An integrator that fits out clinics, showrooms and reception halls needs a cat-eared two-arm service robot. It is a wheeled base carrying a humanoid upper body, with a head, two arms and hands. It greets visitors, fetches small things from low shelves and hands them over. Each robot goes to one customer's site, where the integrator programs it and adds small equipment of its own. Visitors stand close and may touch or lean on it, so it must look friendly and show no bare joints.

It works indoors, dry, at 10 to 30 °C. Three leads of 5 mm connect it to the site's charger, network and stop circuit.

The maker is a small machine builder. It has machining, sheet metal, welding, printing and assembly, and regular suppliers for castings, mouldings, forming, gears, electronics, sewing and coating.

| Need | Target or limit |
|---|---|
| Volume | 5 a year |
| Making cost | €60,000 each; tooling €5,000 in all |
| Payload | 2 kg in each hand at full reach |
| Reach, shoulder to fingertip | at least 800 mm |
| Low shelf | 400 mm high, 500 mm ahead of the base |
| Width, arms hanging | 1,000 mm at most (doors) |
| Length without leads; height | 900 mm; 1,700 mm at most |
| Mass | 100 kg at most |
| Speed | at least 0.5 m/s |
| Floor | ramps of 1:12, sills of 8 mm |
| Supply | 24 V, 4 h on a charge |
| Backward push at 1.1 m, arms hanging | 100 N without falling |
| Closing gaps at arms and body | covered, or 25 mm for a finger (ISO 13854) |
| Emergency stop | arms, upper body and grip hold their load; one person can then free someone who is caught |
| For the integrator | a spare 24 V outlet in the upper body |

# The design

**What the low shelf asks**

The shoulders stand 1,065 mm up and the arm is 898 mm long to the fingertip. Upright, a hand at 400 mm height gets √(898² − 665²) = 603 mm forward. The base's foot reaches 376 mm, so only 227 mm is left of the 500 needed. The shoulders must come down or forward.

A lifting column would have to lower the shoulders to about 598 mm, a stroke of 467 mm. Only 472 mm lies between deck and chest, so the column would have to shrink to 5 mm or take the battery's place. A bow costs less room. At 45° the shoulders come 396 mm forward and down to 901 mm, and the shelf is reached with the elbow bent about 80°. A second waist axis leans the body 30° to each side.

**Six wheels on a ramp**

With six wheels on a rigid frame, the foot of a 1:12 ramp leaves the drive wheels 36.5 × 223/661 = 12 mm in the air. So each 150 mm drive wheel shares a swing arm with a 100 mm omni wheel behind it, and two more omni wheels stand rigid in front. Castors would move their contact points as they trail; omni wheels don't. The arms swing 4.8° each way, and the ramp asks an estimated 4.2°.

The front wheels carry 250 N. An 8 mm sill asks 250 × 27.1/42 = 161 N, against an estimated pull of 255 N at a friction of 0.6. The 9.5 kg battery lies 235 mm behind the waist, as a counterweight to the bow.

**Two waist joints in a narrow middle**

The waist's shell is about 224 × 207 mm at its narrowest. A bevel differential for both axes would want a bay of about 400 mm by my estimate, so I stack two equal joints 242 mm apart. The height limit allows that: the ears end at 1,500 mm.

Each joint hangs between two uprights, with the drive on one side and a 6005 ball bearing on the other. A tail on the idler cheek meets a 16 mm pin 1° past the range. At the drive's peak the pin takes 330 Nm / 56.6 mm = 5.8 kN.

**One joint pattern, three sizes**

Waist, shoulder, upper-arm twist and elbow need ten joints that hold without power and let cables through. All have a frameless motor, a strain wave reducer with crossed-roller bearing, a spring-applied brake and two encoders round a hollow shaft. Housings are turned from 6061 and shafts from C45. Turning needs no moulds, which suits fifty joints a year.

| Axis | Asks | Drive gives |
|---|---|---|
| Waist | about 190 Nm in the full loaded bow (estimate) | 2.1 × 161 × 0.7 = 237 Nm |
| Shoulder, two | about 36 Nm, arm level with 2 kg | 0.6 × 121 × 0.7 = 51 Nm |
| Twist, elbow | about 13 Nm | 0.35 × 101 × 0.7 = 25 Nm |
| Forearm twist | about 2 Nm, wrist bent | 6 Nm |
| Wrist pitch | 19.6 N × 0.143 m = 2.8 Nm | 5 Nm |
| Wrist yaw | 19.6 N × 0.111 m = 2.2 Nm, and about 0.1 Nm for the hand itself (estimate) | 2.5 Nm |
| Grip | 20 N of friction | 2 × 0.6 × 2.5/0.0445 = 67 N |
| Neck, two | under 1.5 Nm (estimate) | 3 Nm |
| Each wheel | about 7.5 Nm on an 8 mm sill, hands loaded | 12 Nm |

The smaller axes are bought. A ball screw on a 15 mm lever pitches the wrist, which keeps the forearm slim. Worm servos turn and close the hand, and hold when the power is cut. For the forearm's bolts I also take a knock of 100 N across the hand.

**Frame and skin at five a year**

The base is a 6 mm steel chassis, four 40 mm square posts and an 8 mm deck, welded; its weight lies low, where it helps. Above the deck the frame is aluminium, mostly milled, which saves mass and load on the waist. The uprights of waist and chest are 14 or 15 mm thick, so that screws go into their edges and they need no brackets.

Above the base the skin has nineteen different white pieces. One injection mould could use up the tooling allowance, so they are printed in PA12, the shells with walls of 2.5 to 4.5 mm, and painted. That also allows deep screw bosses and undercuts. The base cover is some 690 × 790 mm. It is formed from 3 mm ABS sheet in two halves over cheap tools, so every wall leans and the screw pockets are open cones.

Hard shells that overlap at a joint leave gaps that close. Knitted sleeves cover the waist, upper-arm twist and elbow instead. At the elbow the rims are cut back to leave 29 mm when fully bent, and the armpit keeps 25 mm.

**Power, stop and cables**

A 24 V, 40 Ah battery holds 960 Wh, or 240 W on average over 4 h. The drive supply runs through two contactors. The stop button, 1,155 mm up on the back, opens them; brakes close and worms hold. Beside it are a guarded release button and an axis selector. They lift the brake of one axis at a time (forearm twist and wrist pitch together), and only after a stop.

The harness runs through the hollow joints with its plugs on: 20 mm bores at the waist and 12 mm in the arms. The distribution boards in base and chest are alike, which leaves a 24 V trunk outlet free in the chest for the integrator. A bar clamps the three site leads to the chassis.

**Order of assembly and service**

Joints are built and run in on the bench. The chassis gets its wheels, waist, electrics and covers; then follow the chest frame, the arms from the shoulder outward, the chest covers and the head. The skirt's foot is held by hook and loop tape. With it lifted and four screws out, either base cover slides off sideways for battery and fuses; the left one stays on its leads.

**Check against the brief**

| Target | Verdict |
|---|---|
| Volume | met by processes without hard tools |
| Cost, tooling | not costed; served by printed skin, formed base cover and one joint pattern; parts and forming tools must be priced before release |
| Payload | to be tested; wrist yaw has the least margin, under a tenth before any glove's drag, so it needs a stronger servo |
| Reach | met, 898 mm |
| Low shelf | met by geometry; stability in the bow to be tested |
| Width | met, about 870 mm over the cable loop at the right elbow |
| Length, height | met, 786 and 1,500 mm |
| Mass | to be weighed; specified as 91 kg, as the wheel loads add up to 890 N |
| Speed | met, 8.03 rad/s × 75 mm = 0.6 m/s |
| Ramp, sill | to be tested; with loaded hands an 8 mm sill asks about 200 N of 245 |
| 4 h | to be tested |
| 10 to 30 °C | not shown; work out how warm the joints get under the closed skin, then test at 30 °C |
| Push | to be tested; front wheels lift at 250 × 0.498/1.1 = 113 N |
| Finger gaps | met at elbow (29 mm) and armpit (25 mm, no margin); missed at the wrist, where bare palm and forearm shell stand about 9 mm apart and close further as it pitches; missed between arms and base, as an arm can close on it; neck and shoulder covers to be tested |
| Stop and rescue | missed at the neck, which has no brake, and at wrist yaw and grip, whose worm servos have no release; also at the waist, which sinks at about 4°/s once released and takes more than 190/0.56 = 339 N at the shoulders to lift, as reducer and shorted winding resist too; elsewhere to be tested |
| Spare outlet | met; it shares the 30 A drive fuse and goes dead at a stop |

These weak spots remain:
- The neck has no brake, so the head may nod after a stop.
- Wrist and finger joints stay bare, so the wish for covered joints is missed there.
- Cable loops hang bare at both elbows and beside the left twist sleeve, where visitors can catch on them.
- In the full loaded bow about 140 Nm/0.97 m = 144 N down on the hands tips the robot, so nobody may hang on them.
- Hanging arms must lift before the waist rolls fully, and must stand out above 85° of shoulder pitch. An arm can also close on the base, so the controller's limits must be reworked to keep 25 mm there.
- The base stands still while the arms work under load, to stay within the 30 A fuse.

Next come six changes that the model below still lacks; all six hold up its release:
1. Put a slip clutch of 70 Nm behind each shoulder pitch reducer, so that the hands, driven or braked, yield at 2 × (70 − 36)/0.89 = 76 N; work out its room round the cable tube, and test it in the bow.
2. Give the waist pitch rotor a hand crank that moves the body either way against its closed 2.5 Nm brake; lifting the full bow takes 190/(161 × 0.7) + 2.5 = 4.2 Nm. Work out its room, and whether waist roll, which sinks too, needs one.
3. Lead each hand's two worm shafts out to knobs that free a caught hand without power; settle this with the servos' supplier, as only 7 mm lie between them in the palm.
4. Give both neck axes brakes that hold 3 Nm, twice the estimated load, and slip under a push. Work out their room beside the servos.
5. Cover wrists and knuckles with knitted gloves, knobs and pads left free; give wrist yaw a stronger servo, and test their drag on it.
6. Widen the arm sleeves so that they enclose the cable loops; work out the room these need as the joints turn.

design.py (build123d, millimetres) builds the pieces and their assembly, and ends with product, the parts list, where each made piece names the folder of its shop programs. Its other words: bodies: what moves as one, the first standing still; joins: how the copies of a body hold; joints: a tree, each at 0 in the pose drawn; stops: copies that meet at the end of a range; loops: pins that close a linkage; couples: gears, screws, belts and cables; rolls: how it runs on the floor; cables: drawn only; order: each copy with the way it comes from, and how far; show: about six seconds of the product at work; along: threaded on before the wire is fixed; slings: cloth or cord fast to two bodies; yearly: how many are made in a year; spec: the ratings, loads, sizes and flows of such a product; drives: what moves each axis; tools: tool points with their payload. Part 1 of 5:

FILE: design.py
"""Cat-eared service robot: a wheeled base, a two-axis waist, two seven-axis arms with grippers, and a two-axis neck."""

import functools
import math
from collections import defaultdict
from dataclasses import dataclass

from build123d import *


# ---------------------------------------------------------------- axes
# The robot faces -y, so its left arm is on +x. In an arm's own frame x points outward and z up the arm.
WHEEL_D, WHEEL_W, WHEEL_X, WHEEL_Y = 150, 45, 268, 125
PITCH_Z, ROLL_Z = 505, 747  # waist axes
SHOULDER_X, SHOULDER_Z = 306, 1065
ARM_OUT = 7  # degrees that the hanging arms stand out
ELBOW_Z, WRIST_Z, YAW_Z = -420, -748, -780  # down the arm from the shoulder
NECK_Z, NOD = 1352, (-40, 30)  # pitch axis of the neck and its range

# ---------------------------------------------------------------- skin
WALL, DOME_WALL, ARM_WALL, CLOTH, SEAM = 3, 4.5, 2.5, 1, 0.6
# Base rows: z, half width in front, half width behind, reach to the front, reach to the rear, fullness in front, fullness behind.
BASE_BAND = [(30, 343, 346, 376, 410, 14, 12), (150, 310, 330, 351, 398, 14, 11)]
BASE_SLOPE = [BASE_BAND[-1], (164, 305, 328, 330, 396, 14, 11), (190, 298, 325, 312, 392, 13, 10), (240, 288, 318, 289, 383, 11, 8), (300, 276, 305, 264, 365, 7, 5.5),
              (350, 265, 286, 245, 332, 4, 3.8), (380, 255, 260, 233, 274, 2.6, 2.6), (392, 247, 247, 225, 235, 2.3, 2.3), (401, 237, 237, 217, 217, 2.3, 2.3),
              (405, 234, 234, 214, 214, 2.3, 2.3), (427, 217.5, 217.5, 197.5, 197.5, 2.3, 2.3)]
BASE_STEP = (10, 65)  # y over which the narrow front swells to the rear hump
# Other rows: z, half width, half depth, fullness (2 is an ellipse), and the centre's x and y where they are not 0.
SKIRT = [(393, 249, 232, 2.3, 0, 5), (405, 238, 218, 2.3), (421, 226.4, 206.4, 2.3), (440, 214, 192, 2.3), (487, 192, 168, 2.2), (545, 179, 153, 2.2), (590, 174.5, 148.5, 2.2), (616, 174.3, 148.3, 2.2)]
DOME = [(598, 171, 145, 2.2), (620, 171, 145, 2.2), (645, 161, 137, 2.2), (672, 144, 124, 2.3), (700, 123, 110, 2.4), (712, 115, 105.5, 2.5), (724, 112, 103.5, 2.5)]
MIDRIFF = [(712, 118.3, 108.8, 2.5), (724, 115.3, 106.8, 2.5), (752, 116, 106, 2.8), (790, 123, 104, 2.9), (832, 144, 103, 3), (866, 160, 103, 3), (890, 160, 103, 3)]
BELLY = [(872, 157, 100, 3), (1000, 157, 100, 3)]
BREAST = [(1000.5, 96, 100, 5), (1016, 96, 100, 5), (1097, 121, 104, 5), (1165, 137, 107, 5), (1187, 138, 107, 5), (1203, 127, 103, 4.5), (1222, 101, 91, 3.4), (1240, 82, 79, 2.4), (1249, 78, 76, 2.2)]
HEAD = [(1268, 66, 43, 2.4), (1273, 86, 57, 2.6), (1284, 103, 73, 2.7), (1304, 114, 88, 2.8), (1335, 119, 99, 2.8), (1370, 115, 101, 2.7),
        (1405, 104, 93, 2.5), (1435, 84, 76, 2.3), (1455, 57, 52, 2.1), (1464, 32, 29, 2), (1467, 12, 11, 2)]
EAR = [(1345, 7, 12, 2, 106, 0), (1372, 17, 30, 2.2, 110, 0), (1405, 25, 39, 2.3, 107, 0), (1440, 29, 37, 2.3, 106, 0), (1465, 26, 29, 2.3, 109, 0),
       (1486, 17, 18, 2.2, 118, 0), (1497, 8, 8, 2, 127, 0), (1500, 3, 3, 2, 131, 0)]
EAR_SCOOP = [(1372, 3, 5, 2, 114, -30), (1395, 11, 22, 2, 114, -33), (1435, 19, 31, 2, 110, -32), (1465, 18, 26, 2, 112, -26), (1486, 9, 14, 2, 120, -17), (1493, 3, 5, 2, 126, -14)]
SHOULDER = [(-103, 57, 66, 3.8), (-92, 57, 66, 3.8), (-66, 60, 66, 3.2), (-35, 63, 66, 3.2), (0, 58, 65, 3.2), (20, 54, 63, 3.2), (35, 46, 60, 3), (47, 33, 52, 2.8), (54, 18, 37, 2.4), (56, 8, 20, 2)]
UPPER_ARM = [(-363, 60, 54, 2.8, 4, 0), (-350, 60, 54, 2.8, 4, 0), (-325, 62, 56, 2.8, 4, 0), (-270, 62, 57, 2.7, 4, 0), (-200, 59, 55, 2.6), (-184, 59, 55, 2.6)]
CUFF = [(-570, 50, 45, 2.6), (-525, 53, 47, 3, 4, 0), (-492, 55, 48, 3.6, 5, 0), (-472, 55, 48, 3.6, 5, 0)]
FOREARM = [(-758, 22, 23, 2.6), (-735, 26, 26.5, 2.6), (-680, 36, 34, 2.6), (-620, 45, 41, 2.6), (-571, 49.5, 44.5, 2.6)]
CROOK = (26, 4)  # by which the front edges of upper arm and cuff stand back from the elbow: fully bent, it leaves 29 where a finger needs 25 (ISO 13854)
SHOULDER_SEAM = (14, 1.2, 0.6)  # the seam under the shoulder's cap, from which another runs down its front: z, width, depth
# Each hem of an arm's sleeve is stitched round a stiff hoop, which the two half shells shut into a groove between two ribs. Its oval keeps it from turning
HOOP_W, HOOP_H, HOOP_PLAY, HEM_RIB = 2.5, 3.4, 0.15, 2
# Hems: z where the first rib begins, the way into the shell, and the sleeve's section there.
HEMS = {"Shoulder": (SHOULDER[0][0], 1, (51.8, 60.6, 3.8)), "Twist": (UPPER_ARM[-1][0], -1, (53.8, 49.8, 2.6)),
        "Elbow": (UPPER_ARM[0][0] + CROOK[0] + 1, 1, (56.3, 50.3, 2.8, 4, 0)), "Cuff": (CUFF[-1][0] - CROOK[1] - 1, -1, (49.8, 42.8, 3.6, 5, 0))}
HEM_ROW = {name: (z + way * (HEM_RIB + HOOP_H), *section) for name, (z, way, section) in HEMS.items()}
TWIST_SLEEVE = [HEM_ROW["Twist"], (-179, *HEMS["Twist"][2]), (-160, 51, 50, 2.4), (-133, 47, 52, 2.5), (-119, 50, 59, 3.3), (-110, *HEMS["Shoulder"][2]), HEM_ROW["Shoulder"]]
ELBOW_SLEEVE = [HEM_ROW["Cuff"], (-468, *HEMS["Cuff"][2]), (-448, 53, 48, 3.8, 3, 0), (-420, 53, 50, 4.4, 3, 0), (-395, 52, 49, 4, 2, 0), (-376, 54, 49, 3.2, 3, 0),
                (-358, *HEMS["Elbow"][2]), HEM_ROW["Elbow"]]
# The hems of skirt and midriff lie on hook and loop tape, a strip on each half shell: the rows of its outside
TAPE_T = 2
TAPES = {"Base": [(405, 236.5, 216.5, 2.3), (421, 225, 205, 2.3)], "Skirt": [(599, 173, 147, 2.2), (615, 173, 147, 2.2)],
         "Midriff": [(713, 116.8, 107.4, 2.5), (723, 114.3, 105.7, 2.5)], "Belly": [(873, 159, 102, 3), (889, 159, 102, 3)]}
# A wing in x and z: its top edge, then down its outer and up its inner edge.
WING_TOP = [(102, 1268), (205, 1232), (301, 1179)]
WING_EDGE = [(243, 1079), (204, 1025), (174, 1001), (147, 1001), (160, 1045), (177, 1122), (180, 1186), (158, 1218), (102, 1244)]
WING_Y, WING_ROUND, WING_BLEND = 68, 14, 45
VISOR_Z, VISOR_X = (1350, 1403), (95, 87)  # lower and upper edge, and the half widths there
CAMERA_W, CAMERA_H, CAMERA_Z = 96, 32, 1370
EYE_X, EYE_Z, EYE_W, EYE_H, EYE_TILT = 65, 1312, 38, 18, 6
DIMPLE_X, DIMPLE_Y, DIMPLE_Z, DIMPLE_D, DIMPLE_ROUND, DIMPLE_SCREW = (128, 231), -336, 159, 28, 3, -330  # screw pockets in the front of the base cover
REAR_SCREW_X, REAR_SCREW_Z = (60, 170), 139
GROMMET_X, GROMMET_Z, GROMMET_HOLE = 193, 108, 22
FREEWHEEL_AT, POWER_AT, BUTTON_HOLE = (60, 215), (115, 185), 22.5  # wheel brake release and power switch on the rear: x, z
STOP_Z, RELEASE_X = 1155, 76  # on the upper back: the stop button, between the brake release and the selector of its axis
BUTTON_LAND = (36, 107.5, 8)  # the flat that each of these sits in: diameter, reach to the rear, thickness
GUARD = (30, 7)  # the collar round the brake release stands 4 above its face, so that a flat hand cannot press it: bore, height
BREAST_SPLIT, BREAST_NOTCH = 1186, (86, 22)  # the notches in its lower corners: from this x, this high
BREAST_SCREWS = [(-25, 1195), (25, 1195), (0, 1121)]  # x, z
BELLY_SCREWS = [(x, z) for x in (-81, 81) for z in (916, 964)]
BELLY_RIB = (880, 10, 8.5)  # backs the midriff's tape as it is pressed shut: z, height, depth from the outside
WING_SCREWS = [(170, 1030), (200, 1095), (200, 1190)]  # from behind
HEAD_SPLIT, COLLAR_D, COLLAR_Z = 40, 144, (1243, 1258)
SKULL_SCREWS = [(-98, 1325), (98, 1325), (-66, 1418), (66, 1418)]
EAR_PEG_Z = 1385
# The shell's way round the shoulder ring: to this x, this half width, from this z. It leaves a finger 25 in the armpit (ISO 13854).
SHOULDER_SLOT = (24, 29, -60)
SHOULDER_SCREW_Y, SHOULDER_SCREW_Z = 11, -93
UPPER_ARM_SCREWS, CUFF_SCREW_Y, FOREARM_SCREWS = (-215, -310), 25, (-588, -670)
WRIST_NOTCH = (12.5, -731)  # half width and top
# The high-flex bonding lead beside the left twist sleeve hangs past its lower screw and rises to it. That loop pays out as the arm twists.
BOND_D, BOND_BEND = 4, 20  # diameter, and the radius of its bends
BOND_X, BOND_Z = -UPPER_ARM[-1][1] - BOND_BEND, UPPER_ARM_SCREWS[0] - 2 * BOND_BEND  # where it turns out of the two bosses; the foot of its loop
BOND_TUCK, BOND_HANG = (-64, 20, -140), (-72, 44, BOND_Z)  # the ends of its falling leg

# ---------------------------------------------------------------- standard parts
CLEAR = {2: 2.4, 2.5: 2.9, 3: 3.4, 4: 4.5, 5: 5.5, 6: 6.6, 8: 9}
PITCH = {2: 0.4, 2.5: 0.45, 3: 0.5, 4: 0.7, 5: 0.8, 6: 1, 8: 1.25}
CAP_HEAD = {2: (3.8, 1.5), 2.5: (4.5, 2), 3: (5.5, 2.5), 4: (7, 3), 5: (8.5, 4), 6: (10, 5), 8: (13, 6)}  # ISO 4762: head, key
BUTTON_HEAD = {2.5: (4.7, 1.4, 1.5), 3: (5.7, 1.65, 2), 4: (7.6, 2.2, 2.5), 5: (9.5, 2.75, 3)}  # ISO 7380: head, height, key
COUNTERBORE = {3: 6.5, 4: 8, 5: 10}
TAPPING_D, TAPPING_L, TAPPING_PILOT = 2.9, 9.5, 2.3
BEARINGS = {"6804": (20, 32, 7, 23.8), "6806": (30, 42, 7, 33.8), "6005": (25, 47, 12, 32)}  # bore, outside, width, outside of the inner ring
SLIP, GLUE, PRESS, LEAD_IN = 0.04, 0.06, 0.02, 0.5  # on diameter: off a spigot, off a glued part, onto a pressed one; and the chamfer
SEAT_PLAY = 0.02  # of an outer ring in its H7 seat


@dataclass(frozen=True)
class Plug:
    """A keyed two-pole power plug (Amass XT) with its right-angle sockets."""
    name: str
    pitch: float
    height: float
    hole: float
    inlet: float  # from a socket's pins to its mouth
    outlet: float
    length: float  # that a mated plug stands out of its socket
    core_d: float


XT30 = Plug("XT30", pitch=5, height=5.2, hole=1.9, inlet=13.1, outlet=14.1, length=7, core_d=2.1)  # 15 A on 1.5 mm2; its 10.2 x 5.2 pass a bore of 12
XT60 = Plug("XT60", pitch=7.2, height=8.2, hole=2.7, inlet=16.4, outlet=15.4, length=13, core_d=3.3)  # 30 A on 4 mm2; its 15.6 x 8.2 pass a bore of 18
SIGNAL_D, SIGNAL_H, SIGNAL_BACK = 2.1, 4.7, 2.5  # cord for CAN and five brake release lines; height of its socket (Pico-Clasp, 7 ways), and its set-back
USB_D, CONTROL_D = 4.5, 5  # the head's cable, and that of the buttons on the back


# ---------------------------------------------------------------- joint modules
@dataclass(frozen=True)
class Module:
    """A hollow joint module. Its axis is z; z = 0 is the output face, and the motor lies below it."""
    name: str
    size: int  # strain wave unit, SHG-2SO pattern
    ratio: int
    od: float
    out_d: float
    ring_pcd: float
    out_pcd: float
    flex_d: float
    gear_len: float
    stator_len: float
    ring_len: float = 15
    screw: int = 3
    lengths: tuple = (20, 30, 16)  # of the screws for ring, mounting and output
    hub_t: float = 3
    flange_t: float = 6
    pilot_d: float = 40
    body_d: float = 68
    slip: float = SLIP  # of the body in its seat
    stator_d: float = 56
    gap_d: float = 36
    bearing: str = "6804"
    tube_d: float = 14
    rear: str = "Arm"  # modules of one rear share shield, brake, encoders, board and cap
    shield_screw: int = 3
    brake_d: float = 41
    brake_len: float = 9
    post_r: float = 25
    board_d: float = 61
    board_hole: float = 14
    board_room: float = 8
    disc_d: float = 26  # of the output's encoder
    plug: Plug = XT30
    plug_y: float = -4.5
    signal_y: float = 8.2
    outlet_x: float = 27  # behind the mated plug its cores bend into the tube at three diameters
    tube_spots: tuple = ((-3.2, -0.5), (-0.5, -2), (0, 1.2))  # where the outlet's three cores turn into the cable tube
    notch: float = 26.4  # in the cap, for the inlet's plugs
    lead_pitch: float = 8.4  # of the motor's three wires
    lead_d: float = 2.3
    lead_hole: float = 1.45
    cable_d: float = 5  # of the whole harness

    journal = property(lambda m: BEARINGS[m.bearing][0])
    seat_d = property(lambda m: BEARINGS[m.bearing][1])
    bearing_w = property(lambda m: BEARINGS[m.bearing][2])
    shaft_bore = property(lambda m: m.tube_d + 1.5)
    flat_r = property(lambda m: m.journal / 2 - 1)  # on the shaft's tail
    lead_r = property(lambda m: m.post_r - 0.5)
    nose_d = property(lambda m: m.flex_d - 3)
    shield_r = property(lambda m: (m.body_d + m.stator_d) / 4)
    # Heights along the axis, from the output face down.
    wave_z = property(lambda m: -m.hub_t - 3.5)
    gear_z = property(lambda m: -m.hub_t - m.gear_len)
    ring_z = property(lambda m: m.gear_z + m.ring_len)
    seat_z = property(lambda m: m.gear_z - m.flange_t)
    bearing_z = property(lambda m: m.gear_z + 3)
    seal_z = property(lambda m: m.bearing_z + WASHER_FITTED + 2)
    stator_z = property(lambda m: m.gear_z - 6)
    end_z = property(lambda m: m.stator_z - m.stator_len - 3)
    brake_z = property(lambda m: m.end_z - SHIELD_T)
    step_z = property(lambda m: m.brake_z - 2)  # where the rear journal ends
    encoder_z = property(lambda m: m.brake_z - m.brake_len - 1)
    tail_z = property(lambda m: m.encoder_z - 1)
    board_z = property(lambda m: m.encoder_z - ENCODER_T - 3)
    post_len = property(lambda m: m.brake_z - BRAKE_EAR - m.board_z)
    top_z = property(lambda m: m.board_z - BOARD_T)
    cable_z = property(lambda m: m.top_z - m.plug.height / 2)


SHIELD_T, SPIGOT, BRAKE_EAR, ENCODER_T, BOARD_T, CAP_WALL, TUBE_WALL, WAVE_T, SEAL_W = 7, 2, 3, 3, 1.6, 1.5, 1, 8, 4
ELBOW = Module("Elbow", 17, 100, od=80, out_d=60, ring_pcd=74, out_pcd=54, flex_d=43, gear_len=26, stator_len=16)
SHOULDER_M = Module("Shoulder", 20, 120, od=90, out_d=70, ring_pcd=84, out_pcd=62, flex_d=51, gear_len=29, stator_len=24)
WAIST = Module("Waist", 32, 160, od=142, out_d=110, ring_pcd=132, out_pcd=100, flex_d=81, gear_len=42, stator_len=30, ring_len=22, screw=5, lengths=(30, 45, 25),
               hub_t=5, flange_t=10, pilot_d=60, body_d=120, slip=0.1, stator_d=100, gap_d=62, bearing="6806", tube_d=22, rear="Waist", shield_screw=4,
               brake_d=70, brake_len=14, post_r=44, board_d=108, board_hole=22, board_room=13, disc_d=44, plug=XT60, plug_y=-3, signal_y=10.8, outlet_x=49,
               tube_spots=((3.5, -6.6), (6.5, 0.6), (3.5, 4)), notch=44, lead_pitch=13, lead_d=3, lead_hole=1.9, cable_d=10)
PASSING = [(-13.5, (-3.5, 2.5)), (-18.7, (-2.5, -3.5))]  # USB and button cable in a waist module: y in the cap's notch, and place in the tube
# The rotor's rear bearing is the fixed one, and takes the wave generator's thrust both ways (207 N at the waist's peak): its outer ring is clamped
# between the end shield's lip and the brake, and its inner ring lies between the shaft's collar and a retaining ring.
NIP, DISC_FLOAT = 0.03, 0.3  # by which that outer ring stands out of its seat, which is turned to suit it; the brake disc's way along its flat, to each side
CLIP_T, CLIP_WALL, CLIP_GAP, CLIP_GROOVE = 0.76, 1.5, 2, (0.8, 0.4)  # retaining ring; its groove's width and depth
WASHER_T, WASHER_FITTED, WASHER_FREE = 0.3, 1.3, 2.8  # wave washer ahead of the front bearing, whose outer ring slides
TUBE_BUSH, TUBE_SEAL = (1, 8), (1.5, 3)  # between cable tube and shaft: wall, length
MOUNT_ANGLES = [a + 90 * k for k in range(4) for a in (30, 60)]
OUTPUT_ANGLES = [22.5 + 45 * k for k in range(8)]
SQUARE_ANGLES, POST_ANGLES = [0, 90, 180, 270], [45, 135, 225, 315]

# ---------------------------------------------------------------- base
CHASSIS_Z, CHASSIS_T, CHASSIS_X, CHASSIS_Y = 115, 6, 280, (-342, 385.1)
LIP_W, LIP_H, LIP_ANGLE = 400, 21, 95.7  # bent up at the rear, and leaning as the cover does
FLOOR_Z = CHASSIS_Z + CHASSIS_T
POST_W, POST_WALL, POST_XY = 40, 2, 110
DECK_W, DECK_T = 276, 8
MOTOR_X, MOTOR_D, MOTOR_L, MOTOR_PILOT, MOTOR_PCD, AXLE_D = 215, 60, 160, 36, 50, 17
# Each drive wheel shares a swing arm with an omni wheel behind it; two more omni wheels stand rigid at the very front. The robot's weight alone
# presses all six on the floor: 250 N in front, 480 on the drive wheels, 160 behind. The foot of a 1:12 ramp swings the arms 4.2 degrees.
# At a friction of 0.6 the wheels pull 255 N, and a 10 mm sill asks 185. In the full bow with 2 kg in each hand, 140 Nm still hold the robot back.
MOUNT_T, MOUNT_R, MOUNT_BOSS, MOUNT_TAIL = 12, 35, 16, 130  # thickness, radius round the motor, radius round pivot and omni wheel's bolt, pivot to rear stop
SWING_Y, SWING_Z, SWING, SWING_PIN, SWING_BUSH = 185, 50, 4.8, 10, (12, 18, 1)  # pivot, degrees each way, pin; bush: outside, flange, its thickness
LUG_W, LUG_BOLTS, LUG_GAP, FRONT_LUG_T = 32, (-9, 9), 1.1, 20
MOUNT_X = MOTOR_X + MOUNT_T / 2
LUG_X = [MOUNT_X + s * (MOUNT_T + LUG_GAP) for s in (-1, 1)]
OMNI_X, OMNI_Y = MOTOR_X + MOUNT_T, (-313, 348)  # the face that the omni wheels are bolted to; front and rear axle
OMNI_D, OMNI_W, OMNI_SLEEVE, OMNI_ROLLERS, ROLLER_D = 100, 38, (16, 43), 6, 18  # sleeve: outside, length; rollers in each of two rows
LUG_SPOTS = [(x, y + v) for x, y in (*((x, SWING_Y) for x in LUG_X), (OMNI_X - FRONT_LUG_T / 2, OMNI_Y[0])) for v in LUG_BOLTS]  # the bolts of both swing lugs, then of the front lug
FAN_W, FAN_T, FAN_BOLTS, FAN_AT = 80, 25, 71.5, [(-205, -150), (205, -150)]
# Boxed units on the chassis: width, depth, height, place, screw. Each stands on two feet.
UNITS = {"Battery": (260, 170, 200, [(0, 235)], 6), "Computer": (190, 130, 58, [(0, -230)], 4), "Contactor": (36, 50, 60, [(-170, -35), (-170, 35)], 4),
         "Safety relay": (45, 100, 95, [(170, 0)], 4), "Converter": (60, 90, 30, [(-215, 275)], 4), "Main switch": (60, 90, 55, [(215, 275)], 4)}
FOOT_W, FOOT_T = 14, 4
CORD_D, CORD_PITCH, CORD_GRIP, CORD_GRIP_Y, CORD_SCREWS = 5, 5.2, (38, 10, 11), -290, (-13.5, 13.5)  # the three leads, and the bar that clamps them
CHASSIS_WINDOWS = [(0, -230, 150, 90), (0, -92, 140, 56)]  # centre, width, depth; the rear is left whole, as it spans between the swing arms
HUB_BOARD, HUB_HOLES, HUB_LIFT, HUB_Z = (110, 80), (100, 70), 8, 1065
HUB_TRUNK, HUB_PORT, HUB_SMALL = (0, 14), (38, 25), 32  # x of the sockets: power and signal of the trunk and of a port; a small port
HUB_RELEASE, PEG_D, PEG_BACK = (-14, -14), 3, 4.6  # the brake release's socket; the peg of a small port, from the edge

# ---------------------------------------------------------------- waist
STAND_H, CHEEK_H, WAIST_T, PLATE_T = 120, 110, 15, 12  # axis to foot, axis to top edge, uprights, plates
WAIST_HALF = 75  # middle to the inside of a cheek
DECK_Z = PITCH_Z - STAND_H
STAND_W, STAND_BOLTS, STAND_DOWELS = 144, (-62, -25, 25, 62), (-44, 44)
CHEEK_W, CHEEK_BOLTS, CHEEK_DOWELS = 116, (-48, -18, 18, 48), (-33, 33)
IDLER_W, IDLER_BOLTS, IDLER_GAP, TRUNNION_D = 70, (-22, 22), 2, 22
# End stops, just past the controller's range: a tail on each idler cheek runs between two pins in its stand. The drive's peak puts 5.8 kN on a pin.
BOW, LEAN, OVERRUN = (-5, 45), (-30, 30), 1
END_PIN, END_PIN_L, END_PIN_R, TAIL_W = 16, 2 * WAIST_T + IDLER_GAP, 60, 24
STAND_AT = WAIST_HALF + WAIST.seat_z - WAIST_T / 2  # the middle of each upright along the axis
IDLER_AT, CHEEK_AT = -WAIST_HALF + IDLER_GAP + WAIST_T / 2, WAIST_HALF + WAIST_T / 2
DOWEL_D, DOWEL_L, DOWEL_HOLE = 6, 20, 6.03
DOME_SCREW = (62, 77)
DOME_RIB_Z, DOME_RIB_T, DOME_RIB_W = 655, 6, 18

# ---------------------------------------------------------------- chest and neck
CHEST_Z = ROLL_Z + CHEEK_H + PLATE_T
SIDE_X, SIDE_T, SIDE_Y, SIDE_BOLTS = 126, 14, 48, (-34, 0, 34)
BEAM_Z, BEAM_T, BEAM_BOLTS = 1176, 8, (-30, 30)
PANEL_T, PANEL_SCREWS = 4, (890, 985, 1150)
PANEL = [(0, 879), (135, 879), (135, 1003), (168, 1008), (212, 1075), (212, 1205), (160, 1232), (108, 1244), (102, 1224), (0, 1224)]  # half outline: x, z
PANEL_SLOT = (92, 1012, 116, 16)  # centre, length, height
SERVO = (58.5, 33.5, 44, 13.75)  # neck servo, with case and horn of the XM540 size: length, width, height, end to axis
SERVO_HORN, SERVO_HORN_T, SERVO_PCD = 26, 3, 22
SERVO_FOOT = [(x, y) for x in (18, 38) for y in (-12, 12)]  # the case's tapped holes are estimated
SERVO_SIDE = [(x, z) for x in (20, 36) for z in (-12, 12)]
POST_Z = BEAM_Z + BEAM_T + SERVO[2] + SERVO_HORN_T
POST_D, POST_BORE, POST_FLOOR, CRADLE_T, NECK_CABLE, NECK_CABLE_HOLE = 34, 27.4, 3.5, 6, (0, 26), 14
CRADLE_Y = SERVO[1] / 2 + 0.1 + CRADLE_T
NECK_RING, NECK_RING_PCD, NECK_RING_LIFT = (70, 94, 120, 9), (82, 110), 45  # turntable bearing: bore, race, outside, height; its two screw circles
NECK_RING_Z = BEAM_Z + BEAM_T + NECK_RING_LIFT
BRACKET_T, BRACKET_W, BRACKET_EYE, BRACKET_Y, BRACKET_END, BRACKET_SCREWS = 2.5, 28, 32, 60, 0.5, (5.5, 14)
SENSOR_PLATE = [(0, 1300), (78, 1300), (78, 1385), (52, 1423), (0, 1423)]  # half outline: x, z
FACE_SCREWS = [(-62, 1336), (62, 1336), (-42, 1416), (42, 1416)]
CAMERA_SCREWS, SPEAKER_Z = (-22.5, 22.5), 1320

# ---------------------------------------------------------------- arms
PITCH_X = SIDE_X - SHOULDER_M.seat_z  # output face of the shoulder pitch module
ROLL_T, RING_T, CHEEK_T, DADO, SEAT_T = 14, 12, 10, 1.5, 12
LINK_FLANGE, LAP, LAP_SCREWS = 6, 28, [(a, b) for a in (7, 21) for b in (-11, 11)]  # lap screws: from the shoulder, across
NECK_TUBE_D, NECK_TUBE_L, ARM_TUBE_D, ARM_TUBE_L, TUBE_BORE, TUBE_CABLE_X, TUBE_CABLE_D = 54, 74, 47, 236, 38, -12.5, 12
TWIST_SEAT_Z, TWIST_SEAT_W, TWIST_BOLTS = -101, 84, (-28, -11, 11, 28)
TWIST_Z = TWIST_SEAT_Z + ELBOW.seat_z
ROLL_Y, ELBOW_X = SHOULDER_M.seat_z - ROLL_T / 2, -ELBOW.seat_z + RING_T / 2  # output faces
FORE_Z, FORE_D, FORE_L, FORE_FLANGE, FORE_PCD, FORE_BORE = -555, 56, 70, (72, 30, 36), 64, 10  # hollow actuator; flange: diameter, from, to
FORE_SEAT_T, FORE_SEAT_W, FORE_TENON, FORE_BOLTS = 10, 74, 34, (-10, 10)
HEEL_X, HEEL_H = FORE_D / 2 + 1.5, 18  # the seat's heel takes a second row of bolts: 100 N across the hand put 0.75 kN on a bolt
SPLITTER, SPLITTER_X = (10, 18, 12), -20  # with the wrist's fuse, on the back of the forearm's actuator
FORE_SEAT_Z = FORE_Z + FORE_FLANGE[2]
# Cheeks: width at the seat, the seat's distance and thickness, its bolts (along, across) and their size, and the cable window's ends and width.
ROLL_CHEEK = (70, -TWIST_SEAT_Z - SEAT_T / 2, SEAT_T, [(0, y) for y in TWIST_BOLTS], 5, (34, 70, 22))
ELBOW_CHEEK = (FORE_TENON, ELBOW_Z - FORE_SEAT_Z - (FORE_SEAT_T + HEEL_H) / 2, FORE_SEAT_T + HEEL_H, [(s * HEEL_H / 2, y) for s in (-1, 1) for y in FORE_BOLTS], 4, (32, 66, 12))
ROOT_D, ROOT_T, ROOT_L, ROOT_W, ROOT_PILOT = 46, 6, 26, 38, 20
ROOT_SCREWS, ROOT_BOLTS, ROOT_BOLT_Z = [(x, y) for x in (-17, 17) for y in (-7, 7)], (-12, 12), 18
FORK_GAP, FORK_T = 22, 4
PUSH_PIVOT, LEVER, PUSH_D, PUSH_L, ROD_D = (-8, -610), 15, 20, 110, 6  # wrist actuator: pivot y and z, lever, case, pivot to nose, rod
WRIST_PIN, PUSH_PIN, BUSH_D, LINK_W, BRIDGE = 5, 4, 7, 21, (-7, -13)
ROD_SLOT = (5, ROD_D + 0.6)  # in the link: its start and width
HAND_SERVO = (40, 20, 35, 10)  # standard servo case, for wrist yaw and fingers: length, width, height, end to axis
# Two dowels in the horn and two in the idler locate each fork and carry its torque: 270 N each at the wrist's stall, and 90 N (7.4 MPa in the PA12) at the fingers'.
# Four screws draw one arm of the fork onto the horn; the other floats on the idler's dowels. The dowels stand out, so that they can be drawn.
HORN_D, HORN_T, HORN_PCD, HORN_PIN, HORN_PIN_L, HORN_PIN_DEPTH = 20, 4.5, 14, 3, 10, 4
HORN_PINS, HORN_SCREWS = (0, 180), (60, 120, 240, 300)
YOKE_Y, YOKE_T, YOKE_PLAY, YOKE_LEAD, YOKE_EYE = HAND_SERVO[2] / 2 + HORN_T, 4, 0.4, 0.8, 11
# The hand's four wires pass a chamfered slot in the link's bridge, and an open channel across the palm's crown; at full yaw they bend at R8.
LEAD_Y, LEAD_SLOT, LEAD_CHANNEL = 13, (6, 17), 8
HAND_WIRES = ("red", "yellow", "green", "black")  # 24 V, CANH, CANL, 0 V
PALM_T, PALM_W, PALM_END, PALM_SCREWS, PALM_SCREW_Z = 28, 46, -79, (-11, 11), -33.5  # in the hand's frame, from the yaw axis
KNUCKLE_Z, KNUCKLE_R, FINGER_TIP, GRIP_X = -67, 16, -118, -3
# Finger and thumb are hollowed, and their pads lean toward the palm, so that they close behind a round thing's middle and don't wedge it out.
# The servo shuts with 2.5 Nm and its worm keeps that: at a friction of 0.6 the pads hold a hanging 2 kg on anything up to 66 across.
PAD, PAD_T, PAD_LEAN, TIP_W = (12, 14), 2, 20, 18
PAD_Z = FINGER_TIP + 6.5
# Male and female standoffs: name, thread, length, stud.
STANDOFFS = [(f"Standoff M3x{ELBOW.post_len}", 3, ELBOW.post_len, 8), (f"Standoff M3x{WAIST.post_len}", 3, WAIST.post_len, 8),
             (f"Short standoff M3x{HUB_LIFT}", 3, HUB_LIFT, 4), ("Standoff M5x35", 5, DIMPLE_Z - WALL - FLOOR_Z, CHASSIS_T - 1),
             (f"Standoff M4x{NECK_RING_LIFT}", 4, NECK_RING_LIFT, BEAM_T)]

# ---------------------------------------------------------------- sculpted bodies
def eased(rows, count):
    """Rows at even steps, on curves that pass through the given ones and never overshoot them."""
    steps = [math.hypot(b[0] - a[0], max(abs(b[1] - a[1]), abs(b[2] - a[2]))) for a, b in zip(rows, rows[1:])]
    rates = [[(v - u) / h for u, v in zip(a, b)] for a, b, h in zip(rows, rows[1:], steps)]
    slopes = [rates[0], *([2 * p * q / (p + q) if p * q > 0 else 0 for p, q in zip(a, b)] for a, b in zip(rates, rates[1:])), rates[-1]]
    out = []
    for i in range(count):
        s, k = i * sum(steps) / (count - 1), 0
        while k < len(steps) - 1 and s > steps[k]:
            s, k = s - steps[k], k + 1
        t, h = s / steps[k], steps[k]
        out.append([(1 + 2 * t) * (1 - t) ** 2 * a + t * (1 - t) ** 2 * h * p + t * t * (3 - 2 * t) * b + t * t * (t - 1) * h * q
                    for a, b, p, q in zip(rows[k], rows[k + 1], slopes[k], slopes[k + 1])])
    return out


def unit_oval(angle, fullness):
    c, s = math.cos(angle), math.sin(angle)
    r = (abs(c) ** fullness + abs(s) ** fullness) ** (-1 / fullness)
    return r * c, r * s


def rings_of(rows, count, points=32, start=90, folds=None):
    """Closed rings of points through the rows. folds(angle, height from 0 to 1) moves a point outward, as cloth hangs."""
    rings = []
    for k, (z, a, b, fullness, cx, cy) in enumerate(eased([(*row, 0, 0)[:6] for row in rows], count)):
        ring = []
        for i in range(points):
            angle = math.radians(start + 360 * i / points)
            (u, v), out = unit_oval(angle, fullness), folds(angle, k / (count - 1)) if folds else 0
            ring.append(Vector(cx + (a + out) * u, cy + (b + out) * v, z))
        rings.append(ring)
    return rings


def inset(rings, wall):
    """The rings moved inward in their planes, so that the wall is even square to the surface."""
    out = []
    for k, ring in enumerate(rings):
        below, above, moved = rings[max(k - 1, 0)], rings[min(k + 1, len(rings) - 1)], []
        for i, point in enumerate(ring):
            along = (ring[(i + 1) % len(ring)] - ring[i - 1]).normalized()
            outward, rise = Vector(along.Y, -along.X), above[i] - below[i]
            moved.append(point - outward * (wall * math.hypot(1, rise.dot(outward) / rise.Z)))
        out.append(moved)
    return out


def lofted(rings):
    return Solid.make_loft([Wire([Edge.make_spline(ring, periodic=True, parameters=list(range(len(ring) + 1)))]) for ring in rings])


def tube(rows, wall=0, count=14, **shape):
    """A body with open ends; with a wall, what lies that far inside it."""
    return lofted(inset(rings_of(rows, count, **shape), wall))


def bulb(rows, wall=0, closed=(True, True), count=22, **shape):
    """A body with round ends; with a wall, what lies that far inside it."""
    z0, z1, wide, deep = rows[0][0], rows[-1][0], max(r[1] for r in rows), max(r[2] for r in rows)
    low, high = z0 + wall * closed[0], z1 - wall * closed[1]
    shrunk = [(low + (z - z0) * (high - low) / (z1 - z0), a * (1 - wall / wide), b * (1 - wall / deep), *rest) for z, a, b, *rest in rows]
    return lofted(rings_of(shrunk, count, **shape))


def base_rings(rows, count, points=120):
    rings = []
    for z, front_x, rear_x, front_y, rear_y, front_n, rear_n in eased(rows, count):
        ring = []
        for i in range(points):
            angle = math.pi * (1 + 2 * i / points)
            u, v = unit_oval(angle, rear_n if math.sin(angle) > 0 else front_n)
            y = v * (rear_y if v > 0 else front_y)
            t = min(max((y - BASE_STEP[0]) / (BASE_STEP[1] - BASE_STEP[0]), 0), 1)
            ring.append(Vector(u * (front_x + (rear_x - front_x) * t * t * (3 - 2 * t)), y, z))
        rings.append(ring)
    return rings


def square_inset(rings, wall):
    """The rings moved inward square to the surface, which suits a shallow slope; the last stays in its plane."""
    out = inset(rings, wall)
    for k, ring in enumerate(rings[:-1]):
        for i, point in enumerate(ring):
            rise = rings[k + 1][i] - rings[max(k - 1, 0)][i]
            out[k][i] = point - (ring[(i + 1) % len(ring)] - ring[i - 1]).cross(rise).normalized() * wall
    return out


@functools.cache
def base_body(wall=0):
    """The whole base cover as a solid: a leaning band, a crease, and the slope above it."""
    (foot, crease), slope = inset(base_rings(BASE_BAND, 2), wall), square_inset(base_rings(BASE_SLOPE, 26), wall)
    slope[0] = crease = [b + (a - b) * (0.7 * wall / (b.Z - a.Z)) for a, b in zip(foot, crease)]
    faces = [*lofted([foot, crease]).faces().sort_by(Axis.Z)[:-1], *lofted(slope).faces().sort_by(Axis.Z)[1:]]
    return Solid(Shell(faces)).fix()


def swell(height, start, end, waves=1):
    """Rises from 0 to 1 and falls again, so many times between two heights."""
    return math.sin(waves * math.pi * min(max((height - start) / (end - start), 0), 1)) ** 2


def skirt_folds(angle, height):
    """Folds that hang and fade out toward the foot, and the rolled hem above them."""
    hanging = swell(height, 0.16, 0.82) * (5 * math.cos(11 * angle + 2.5 * height) + 3 * math.cos(6 * angle - 4 * height))
    front = min(math.sin(angle), 0) ** 2 * swell(height, 0.15, 0.6) * 7 * math.cos(11 * angle + 2.5 * height)
    gathers = max(math.sin(angle), 0) ** 2 * swell(height, 0.16, 0.82, waves=4) * 16  # they pay out in a bow
    return hanging + front + gathers + 4 * swell(height, 0.77, 0.9)


def midriff_folds(angle, height):
    return math.sqrt(swell(height, 0.08, 0.84)) * (4.5 + 6 * math.sin(19 * height - 2.4 * math.cos(angle)))


def block(x0, x1, y0, y1, z0, z1):
    return Solid.make_box(x1 - x0, y1 - y0, z1 - z0, Plane((x0, y0, z0)))


def rod(place, d, length):
    """A round bar that stands on the place."""
    return Solid.make_cylinder(d / 2, length, Plane(place))


def panel(rows, wall, side, seam=SEAM, **shape):
    """Half of an open shell, on the +x, -x, +y or -y side, set back by half a seam."""
    start = {"+x": 180, "-x": 0, "+y": 270, "-y": 90}[side]
    keep = Rot(0, 0, start + 180) * block(seam / 2, 500, -500, 500, rows[0][0] - 1, rows[-1][0] + 1)
    return (tube(rows, start=start, **shape) & keep) - tube(rows, wall, start=start, **shape)


# ---------------------------------------------------------------- features
UP, DOWN = (Align.CENTER, Align.CENTER, Align.MIN), (Align.CENTER, Align.CENTER, Align.MAX)
X, Y, Z = Vector(1, 0, 0), Vector(0, 1, 0), Vector(0, 0, 1)


def spot(point, way, across=None):
    """A place at the point, whose z points this way."""
    return Plane(point, x_dir=across, z_dir=way).location


def circle_of(pcd, angles, z=0, way=Z):
    return [spot((pcd / 2 * math.cos(math.radians(a)), pcd / 2 * math.sin(math.radians(a)), z), way) for a in angles]


def holes(places, d, depth):
    """Holes that go in against each place's z."""
    with Locations(*places):
        Cylinder(d / 2, depth, align=DOWN, mode=Mode.SUBTRACT)


def counterbored(places, screw, sink, depth):
    holes(places, COUNTERBORE[screw], sink)
    holes(places, CLEAR[screw], depth)


def seat(place, d, depth):
    """A bore with a lead-in."""
    holes([place], d, depth)
    with Locations(place):
        Cone(d / 2, d / 2 + LEAD_IN, LEAD_IN, align=DOWN, mode=Mode.SUBTRACT)


def turned(profile, mode=Mode.ADD):
    """A profile of (radius, z) points, revolved about z."""
    revolve(Face(Wire.make_polygon([(r, 0, z) for r, z in profile])), Axis.Z, mode=mode)


def sleeve(bore, outside, z0, z1, mode=Mode.ADD):
    turned([(bore / 2, z0), (outside / 2, z0), (outside / 2, z1), (bore / 2, z1)], mode)


def both_sides(half):
    """A whole outline from its half, which begins and ends on the centre line."""
    return [*half[1:-1], *[(-a, b) for a, b in half[-2:0:-1]]]


def shell_bosses(places, skin, length=70, d=8.5, floor=4, screw=3):
    """Screw bosses that run from the places out to the skin; each screw sits deep in its boss."""
    for place in places:
        add(rod(place, d + (screw - 3) * 2, length) & skin)
    holes([p * Pos(0, 0, length) for p in places], COUNTERBORE[screw] - 0.3, length - floor)
    holes([p * Pos(0, 0, floor) for p in places], CLEAR[screw], floor)


# ---------------------------------------------------------------- standard parts
def make_screw(kind, d, length):
    """ISO 4762 cap screw, ISO 7380 button head or pan-head tapping screw; the shank points to -z."""
    head, high, key = {"ISO4762": lambda: (CAP_HEAD[d][0], d, CAP_HEAD[d][1]), "ISO7380": lambda: BUTTON_HEAD[d], "TAPPING": lambda: (5.5, 2.4, 2)}[kind]()
    crown = {"ISO4762": [(head / 2, 0.9 * high), (0.45 * head, high)], "ISO7380": [(head / 2, 0.15 * high), (0.45 * head, 0.4 * high), (0.6 * key, high)],
             "TAPPING": [(head / 2, 0.58 * high), (0.33 * head, high)]}[kind]
    tip = [(0.3, -length), (d / 2, 2.3 - length)] if kind == "TAPPING" else [(0.38 * d, -length), (d / 2, 0.12 * d - length)]
    with BuildPart() as screw:
        turned([(0, -length), *tip, (d / 2, 0), (head / 2, 0), *crown, (0, high)])
        with BuildSketch(Plane.XY.offset(high)):
            RegularPolygon(key / 2, 6, major_radius=False)
        extrude(amount=-0.55 * high, mode=Mode.SUBTRACT)
    return screw.part


def make_pin(d, length):
    with BuildPart() as pin:
        turned([(0, 0), (0.4 * d, 0), (d / 2, 0.1 * d), (d / 2, length - 0.1 * d), (0.4 * d, length), (0, length)])
    return pin.part


def make_ring(bore, outside, width):
    with BuildPart() as ring:
        sleeve(bore, outside, 0, width)
    return ring.part


def raceway(name, gap=0):
    """The inner ring's outside, with the groove that the balls run in"""
    _, _, width, shoulder = BEARINGS[name]
    r, half = shoulder / 2 + gap, width / 5
    return [(r, width / 2 - half), (r - 0.7, (width - half) / 2), (r - 0.7, (width + half) / 2), (r, width / 2 + half)]


def make_inner_ring(name):
    bore, _, width, shoulder = BEARINGS[name]
    with BuildPart() as ring:
        turned([(bore / 2, 0), (shoulder / 2, 0), *raceway(name), (shoulder / 2, width), (bore / 2, width)])
    return ring.part


def make_outer_ring(name):
    """The outer ring with balls and seals, which stand back from its faces."""
    _, outside, width, shoulder = BEARINGS[name]
    r, race = shoulder / 2 + 0.03, outside / 2 - (outside - shoulder) / 4.4
    with BuildPart() as ring:
        turned([(r, 0.3), (race, 0.3), (race, 0), (outside / 2, 0), (outside / 2, width), (race, width), (race, width - 0.3), (r, width - 0.3), *raceway(name, 0.03)[::-1]])
    return ring.part


def make_standoff(screw, length, stud):
    """Hexagon standoff, male below z = 0 and female above."""
    with BuildPart() as standoff:
        with BuildSketch():
            RegularPolygon({3: 5, 4: 7, 5: 8}[screw] / 2, 6, major_radius=False)
        extrude(amount=length)
        Cylinder(screw / 2, stud, align=DOWN)
        holes([Pos(0, 0, length)], screw, min(length - 1, 2.5 * screw))
    return standoff.part


# ---------------------------------------------------------------- pieces of a joint module
def housing_profile(m):
    nose, seal, c = m.seal_z + SEAL_W, m.seat_d / 2 - 1, LEAD_IN
    spigot, body, bore, race = (m.nose_d - SLIP) / 2, (m.body_d - m.slip) / 2, m.stator_d / 2, (m.seat_d + SEAT_PLAY) / 2
    floor, shoulder = m.bearing_z - m.bearing_w, m.bearing_z + WASHER_FITTED
    return [(seal + c, nose), (spigot - c, nose), (spigot, nose - c), (spigot, m.gear_z), (m.od / 2 - c, m.gear_z), (m.od / 2, m.gear_z - c),
            (m.od / 2, m.seat_z + c), (m.od / 2 - c, m.seat_z), (body, m.seat_z), (body, m.end_z + c), (body - c, m.end_z),
            (bore + c, m.end_z), (bore, m.end_z + c), (bore, m.stator_z), (bore - 2, m.stator_z), (bore - 2, floor),
            (race + c, floor), (race, floor + c), (race, shoulder), (race - 2, shoulder), (race - 2, nose - SEAL_W), (seal, nose - SEAL_W), (seal, nose - c)]


def make_housing(m):
    """Motor housing. Its nose centres the reducer and holds seal, wave washer and front bearing; the stator is glued against a shoulder."""
    with BuildPart() as housing:
        turned(housing_profile(m))
        holes(circle_of(m.ring_pcd, MOUNT_ANGLES, m.gear_z), CLEAR[m.screw], m.flange_t)
        holes(circle_of(m.ring_pcd, SQUARE_ANGLES, m.gear_z), m.screw, m.flange_t)
        holes(circle_of(2 * m.shield_r, SQUARE_ANGLES, m.end_z, -Z), m.shield_screw, 13)
    return housing.part


def journals(m):
    """The two ground bearing seats of a rotor shaft (k5): diameter, from, to."""
    return [(m.journal + 0.01, m.bearing_z - m.bearing_w, m.wave_z - WAVE_T), (m.journal + 0.01, m.step_z, m.end_z)]


def shaft_profile(m, stock=0):
    (d, front, _), (_, _, rear) = journals(m)
    bore, end, journal, collar, c = m.shaft_bore / 2, (m.journal - 1 - GLUE) / 2, d / 2 + stock, (m.journal + 3.5 - GLUE) / 2, 0.25
    tail, seal, bush = m.tail_z, m.tube_d / 2 + TUBE_SEAL[0], m.tube_d / 2 + TUBE_BUSH[0]
    return [(bore, m.wave_z - TUBE_SEAL[1]), (seal, m.wave_z - TUBE_SEAL[1]), (seal, m.wave_z - c), (seal + c, m.wave_z),
            (end - c, m.wave_z), (end, m.wave_z - c), (end, m.wave_z - WAVE_T), (journal - c, m.wave_z - WAVE_T), (journal, m.wave_z - WAVE_T - c),
            (journal, front), (collar - c, front), (collar, front - c), (collar, rear + c), (collar - c, rear), (journal, rear),
            (journal, m.step_z + c), (journal - c, m.step_z), (end, m.step_z), (end, tail + c), (end - c, tail),
            (bush + c, tail), (bush, tail + c), (bush, tail + TUBE_BUSH[1]), (bore, tail + TUBE_BUSH[1])]


def make_shaft(m):
    """Hollow rotor shaft, with the cable tube's seal in one end and its bush in the other. The wave generator is bonded on, and a flat drives the brake's disc."""
    width, depth = CLIP_GROOVE
    with BuildPart() as shaft:
        turned(shaft_profile(m))
        sleeve(m.journal - 2 * depth, m.journal + 1, m.brake_z - width, m.brake_z, Mode.SUBTRACT)
        add(block(m.flat_r, m.journal, -m.journal, m.journal, m.tail_z, m.step_z), mode=Mode.SUBTRACT)
    return shaft.part


def make_retaining_ring(m):
    bore = m.journal - 2 * CLIP_GROOVE[1]
    with BuildPart() as ring:
        sleeve(bore, bore + 2 * CLIP_WALL, 0, CLIP_T)
        Box(bore, CLIP_GAP, CLIP_T, align=(Align.MIN, Align.CENTER, Align.MIN), mode=Mode.SUBTRACT)
    return ring.part


def make_tube_bush(m):
    """Centres the cable tube's free end in the shaft."""
    return make_ring(m.tube_d, m.tube_d + 2 * TUBE_BUSH[0] + PRESS, TUBE_BUSH[1])


def make_tube_seal(m):
    """Keeps the reducer's grease out of the shaft's bore."""
    r, lip, width = m.tube_d / 2 + TUBE_SEAL[0], (m.tube_d - GLUE) / 2, TUBE_SEAL[1]
    with BuildPart() as seal:
        turned([(lip + 0.4, 0), (r, 0), (r, width), (r - 0.4, width), (r - 0.5, 1), (lip + 0.6, 1), (lip + 0.4, width - 0.5), (lip, width - 0.5), (lip, 1.5)])
    return seal.part


def make_wave_washer(m):
    """Three waves that preload the rotor's bearings."""
    rise, angles = (WASHER_FITTED + 0.2 - WASHER_T) / 2, [math.tau * i / 24 for i in range(24)]
    edges = [Edge.make_spline([(r * math.cos(a), r * math.sin(a), rise * (1 + math.cos(3 * a)) - 0.1) for a in angles], periodic=True, parameters=list(range(25)))
             for r in (m.seat_d / 2 - 2, m.seat_d / 2 - 0.2)]
    with BuildPart() as washer:
        add(Solid.extrude(Face.make_surface_from_curves(*edges), WASHER_T * Z))
    return washer.part


def lead_spots(m):
    """Where the motor's three wires pass the end shield."""
    return [(k * m.lead_pitch, math.sqrt(m.lead_r ** 2 - (k * m.lead_pitch) ** 2)) for k in (-1, 0, 1)]


def shield_profile(m):
    race, spigot, body, c = (m.seat_d + SEAT_PLAY) / 2, (m.stator_d - SLIP) / 2, (m.body_d - 0.4) / 2, LEAD_IN
    return [(race - 2, SPIGOT), (spigot - c, SPIGOT), (spigot, SPIGOT - c), (spigot, 0), (body, 0), (body, c - SHIELD_T), (body - c, -SHIELD_T),
            (race + c, -SHIELD_T), (race, c - SHIELD_T), (race, -NIP), (race - 2, -NIP)]


def make_shield(m):
    """End shield: carries the brake, which clamps the rear bearing against its lip, and passes each of the motor's wires through a hole of its own."""
    with BuildPart() as shield:
        turned(shield_profile(m))
        holes(circle_of(2 * m.shield_r, SQUARE_ANGLES, -SHIELD_T, -Z), CLEAR[m.shield_screw], SHIELD_T)
        holes(circle_of(2 * m.post_r, POST_ANGLES, -SHIELD_T, -Z), 3, SHIELD_T + SPIGOT)
        holes([Pos(x, y, SPIGOT) for x, y in lead_spots(m)], math.ceil(m.lead_d + 0.5), SHIELD_T + SPIGOT)
    return shield.part


def hub_profile(m):
    pilot, inner, tube_r, c = (m.pilot_d - SLIP) / 2, (m.flex_d + 4 - SLIP) / 2, m.tube_d / 2, LEAD_IN
    foot = -m.hub_t - SPIGOT
    return [(tube_r, SPIGOT), (pilot - c, SPIGOT), (pilot, SPIGOT - c), (pilot, 0), (m.out_d / 2, 0), (m.out_d / 2, -m.hub_t), (inner, -m.hub_t),
            (inner, foot + c), (inner - c, foot), (tube_r + c, foot), (tube_r, foot + c), (tube_r, 0), (tube_r - TUBE_WALL, 0), (tube_r - TUBE_WALL, SPIGOT - TUBE_WALL)]


def make_hub(m):
    """Output hub: closes the reducer, centres the next link and carries the cable tube."""
    with BuildPart() as hub:
        turned(hub_profile(m))
        holes(circle_of(m.out_pcd, OUTPUT_ANGLES), CLEAR[m.screw], m.hub_t)
    return hub.part


def cable_tube_length(m):
    return ENCODER_T - m.encoder_z


def make_cable_tube(m):
    """Turns with the output, keeps the harness off the fast shaft, and carries the output encoder's disc."""
    with BuildPart() as cable_tube:
        sleeve(m.tube_d - 2 * TUBE_WALL, m.tube_d - GLUE, -cable_tube_length(m), 0)
    return cable_tube.part


def race_profile(m, gap):
    """The crossed-roller race between ring and output, from the top down."""
    r, z = m.out_d / 2 + gap, m.ring_z - m.ring_len / 2
    return [(r, z + 2.5 + 0.4 * gap), (r - 2.5, z), (r, z - 2.5 - 0.4 * gap)]

def make_reducer_ring(m):
    """Fixed part of the strain wave unit: outer race, and the flexspline's hat."""
    r, flex, top, brim = m.out_d / 2 + 0.08, m.flex_d / 2, -m.hub_t - 3, m.gear_z + 1.5
    with BuildPart() as ring:
        turned([(r, m.ring_z), (m.od / 2, m.ring_z), (m.od / 2, m.gear_z), (m.nose_d / 2, m.gear_z), (m.nose_d / 2, brim), (flex - 0.6, brim), (flex - 0.6, top),
                (flex, top), (flex, brim), (r, brim), *race_profile(m, 0.08)[::-1]])
        holes(circle_of(m.ring_pcd, MOUNT_ANGLES + SQUARE_ANGLES, m.ring_z), CLEAR[m.screw], m.ring_len)
    return ring.part


def make_reducer_output(m):
    """Turning part of the unit: circular spline and inner race."""
    flex, top, foot = m.flex_d / 2, -m.hub_t, m.gear_z + 2
    with BuildPart() as output:
        turned([(flex + 2, top), (m.out_d / 2, top), *race_profile(m, 0), (m.out_d / 2, foot), (flex + 2, foot), (flex + 2, top - 12),
                (flex + 0.05, top - 12), (flex + 0.05, top - 2.5), (flex + 2, top - 2.5)])
        holes(circle_of(m.out_pcd, OUTPUT_ANGLES, top), m.screw, 2 * m.screw + 3)
    return output.part


def make_wave_generator(m):
    bore, rim = (m.journal - 1) / 2, m.flex_d / 2 - 0.65
    with BuildPart() as wave:
        turned([(bore, 0), (rim, 0), (rim, -WAVE_T), (rim - 6, -WAVE_T), (rim - 6, 1.5 - WAVE_T), (bore + 3, 1.5 - WAVE_T), (bore + 3, -WAVE_T), (bore, -WAVE_T)])
    return wave.part


def make_stator(m):
    """Frameless motor: the lamination stack, with end windings that stand back from it."""
    r, gap, n = (m.stator_d - GLUE) / 2, m.gap_d / 2 + 0.4, m.stator_len
    with BuildPart() as stator:
        turned([(gap, 0), (gap + 1, 0), (gap + 1.5, 1.5), (r - 3.5, 1.5), (r - 3, 0), (r, 0), (r, 3 - n), (r - 2, 3 - n), (r - 2, -n), (gap + 1, -n), (gap + 1, 3 - n), (gap, 3 - n)])
    return stator.part


def make_rotor(m):
    return make_ring(m.journal + 3.5, m.gap_d, m.stator_len - 3)


def make_brake(m):
    """Spring-applied brake: coil body on a square flange, with a slot in which the friction disc runs."""
    r, bore, n = m.brake_d / 2, m.journal / 2 + 3, m.brake_len
    with BuildPart() as brake:
        with BuildSketch():
            RectangleRounded(m.post_r * math.sqrt(2) + 7, m.post_r * math.sqrt(2) + 7, 3.5)
        extrude(amount=-BRAKE_EAR)
        Cylinder(r, n, align=DOWN)
        holes([Pos()], 2 * bore, n)
        holes([Pos(0, 0, m.step_z - m.brake_z - DISC_FLOAT + 0.1)], 2 * r - 5, 2.2)
        holes(circle_of(2 * m.post_r, POST_ANGLES), CLEAR[3], BRAKE_EAR)
    return brake.part


def make_brake_disc(m):
    """It floats on the shaft's flat, and so finds its own place in the brake."""
    bore, hub, r = (m.journal - 1) / 2, m.journal / 2 + 2.5, m.brake_d / 2 - 3
    top, foot = m.step_z - m.brake_z - DISC_FLOAT, 1 - m.brake_len + DISC_FLOAT
    with BuildPart() as disc:
        turned([(bore, top), (r, top), (r, top - 2), (hub, top - 2), (hub, foot), (bore, foot)])
        add(block(m.flat_r + SLIP, bore + 0.5, -4, 4, foot, top))
    return disc.part


def encoder_radii(m):
    """The tracks of the output's disc and of the motor's ring."""
    return m.disc_d / 2 - 2, m.disc_d / 2 + 3.5


def make_motor_encoder(m):
    """Magnetic ring on the shaft's tail. It is dished, so that the output's disc lies inside it."""
    bore, track, web = (m.journal - 1) / 2, encoder_radii(m)[1], m.tail_z - m.encoder_z
    with BuildPart() as ring:
        turned([(bore, 2), (m.journal / 2 + 2.5, 2), (m.journal / 2 + 2.5, 0.5), (track + 2, 0.5), (track + 2, -ENCODER_T), (track - 2.5, -ENCODER_T), (track - 2.5, web), (bore, web)])
    return ring.part


def make_output_encoder(m):
    """Optical code disc, which the motor's magnet can't disturb. Its lip squares it on the tube's end."""
    tube_r, r = m.tube_d / 2, m.disc_d / 2
    with BuildPart() as disc:
        turned([(tube_r, 1.2), (r, 1.2), (r, 0), (tube_r + 1, 0), (tube_r + 1, -0.6), (tube_r - TUBE_WALL, -0.6), (tube_r - TUBE_WALL, 0), (tube_r, 0)])
    return disc.part


def sockets(m):
    """For a driver board's inlet and outlet, which both open toward -x: the x of the power pins, of their mouth, and of the signal socket's mouth."""
    mouth, pins = 3 - m.board_d / 2, m.outlet_x
    return (mouth + m.plug.inlet, mouth, mouth + SIGNAL_BACK), (pins, pins - m.plug.outlet, pins - 7)


def poles(m):
    """The y of the two power pins."""
    return m.plug_y - m.plug.pitch / 2, m.plug_y + m.plug.pitch / 2


def brake_leads(m):
    return [(x, 0.3 - m.brake_d / 2) for x in (-1.5, 1.5)]


def make_driver_board(m):
    """Its y is the module's -y."""
    with BuildPart() as board:
        sleeve(m.board_hole, m.board_d, 0, BOARD_T)
        holes(circle_of(2 * m.post_r, POST_ANGLES, BOARD_T), 3.2, BOARD_T)
        holes([Pos(x, -y, BOARD_T) for x, *_ in sockets(m) for y in poles(m)], m.plug.hole, BOARD_T)
        holes([Pos(x, -m.lead_r, BOARD_T) for x, _ in lead_spots(m)], m.lead_hole, BOARD_T)
    return board.part
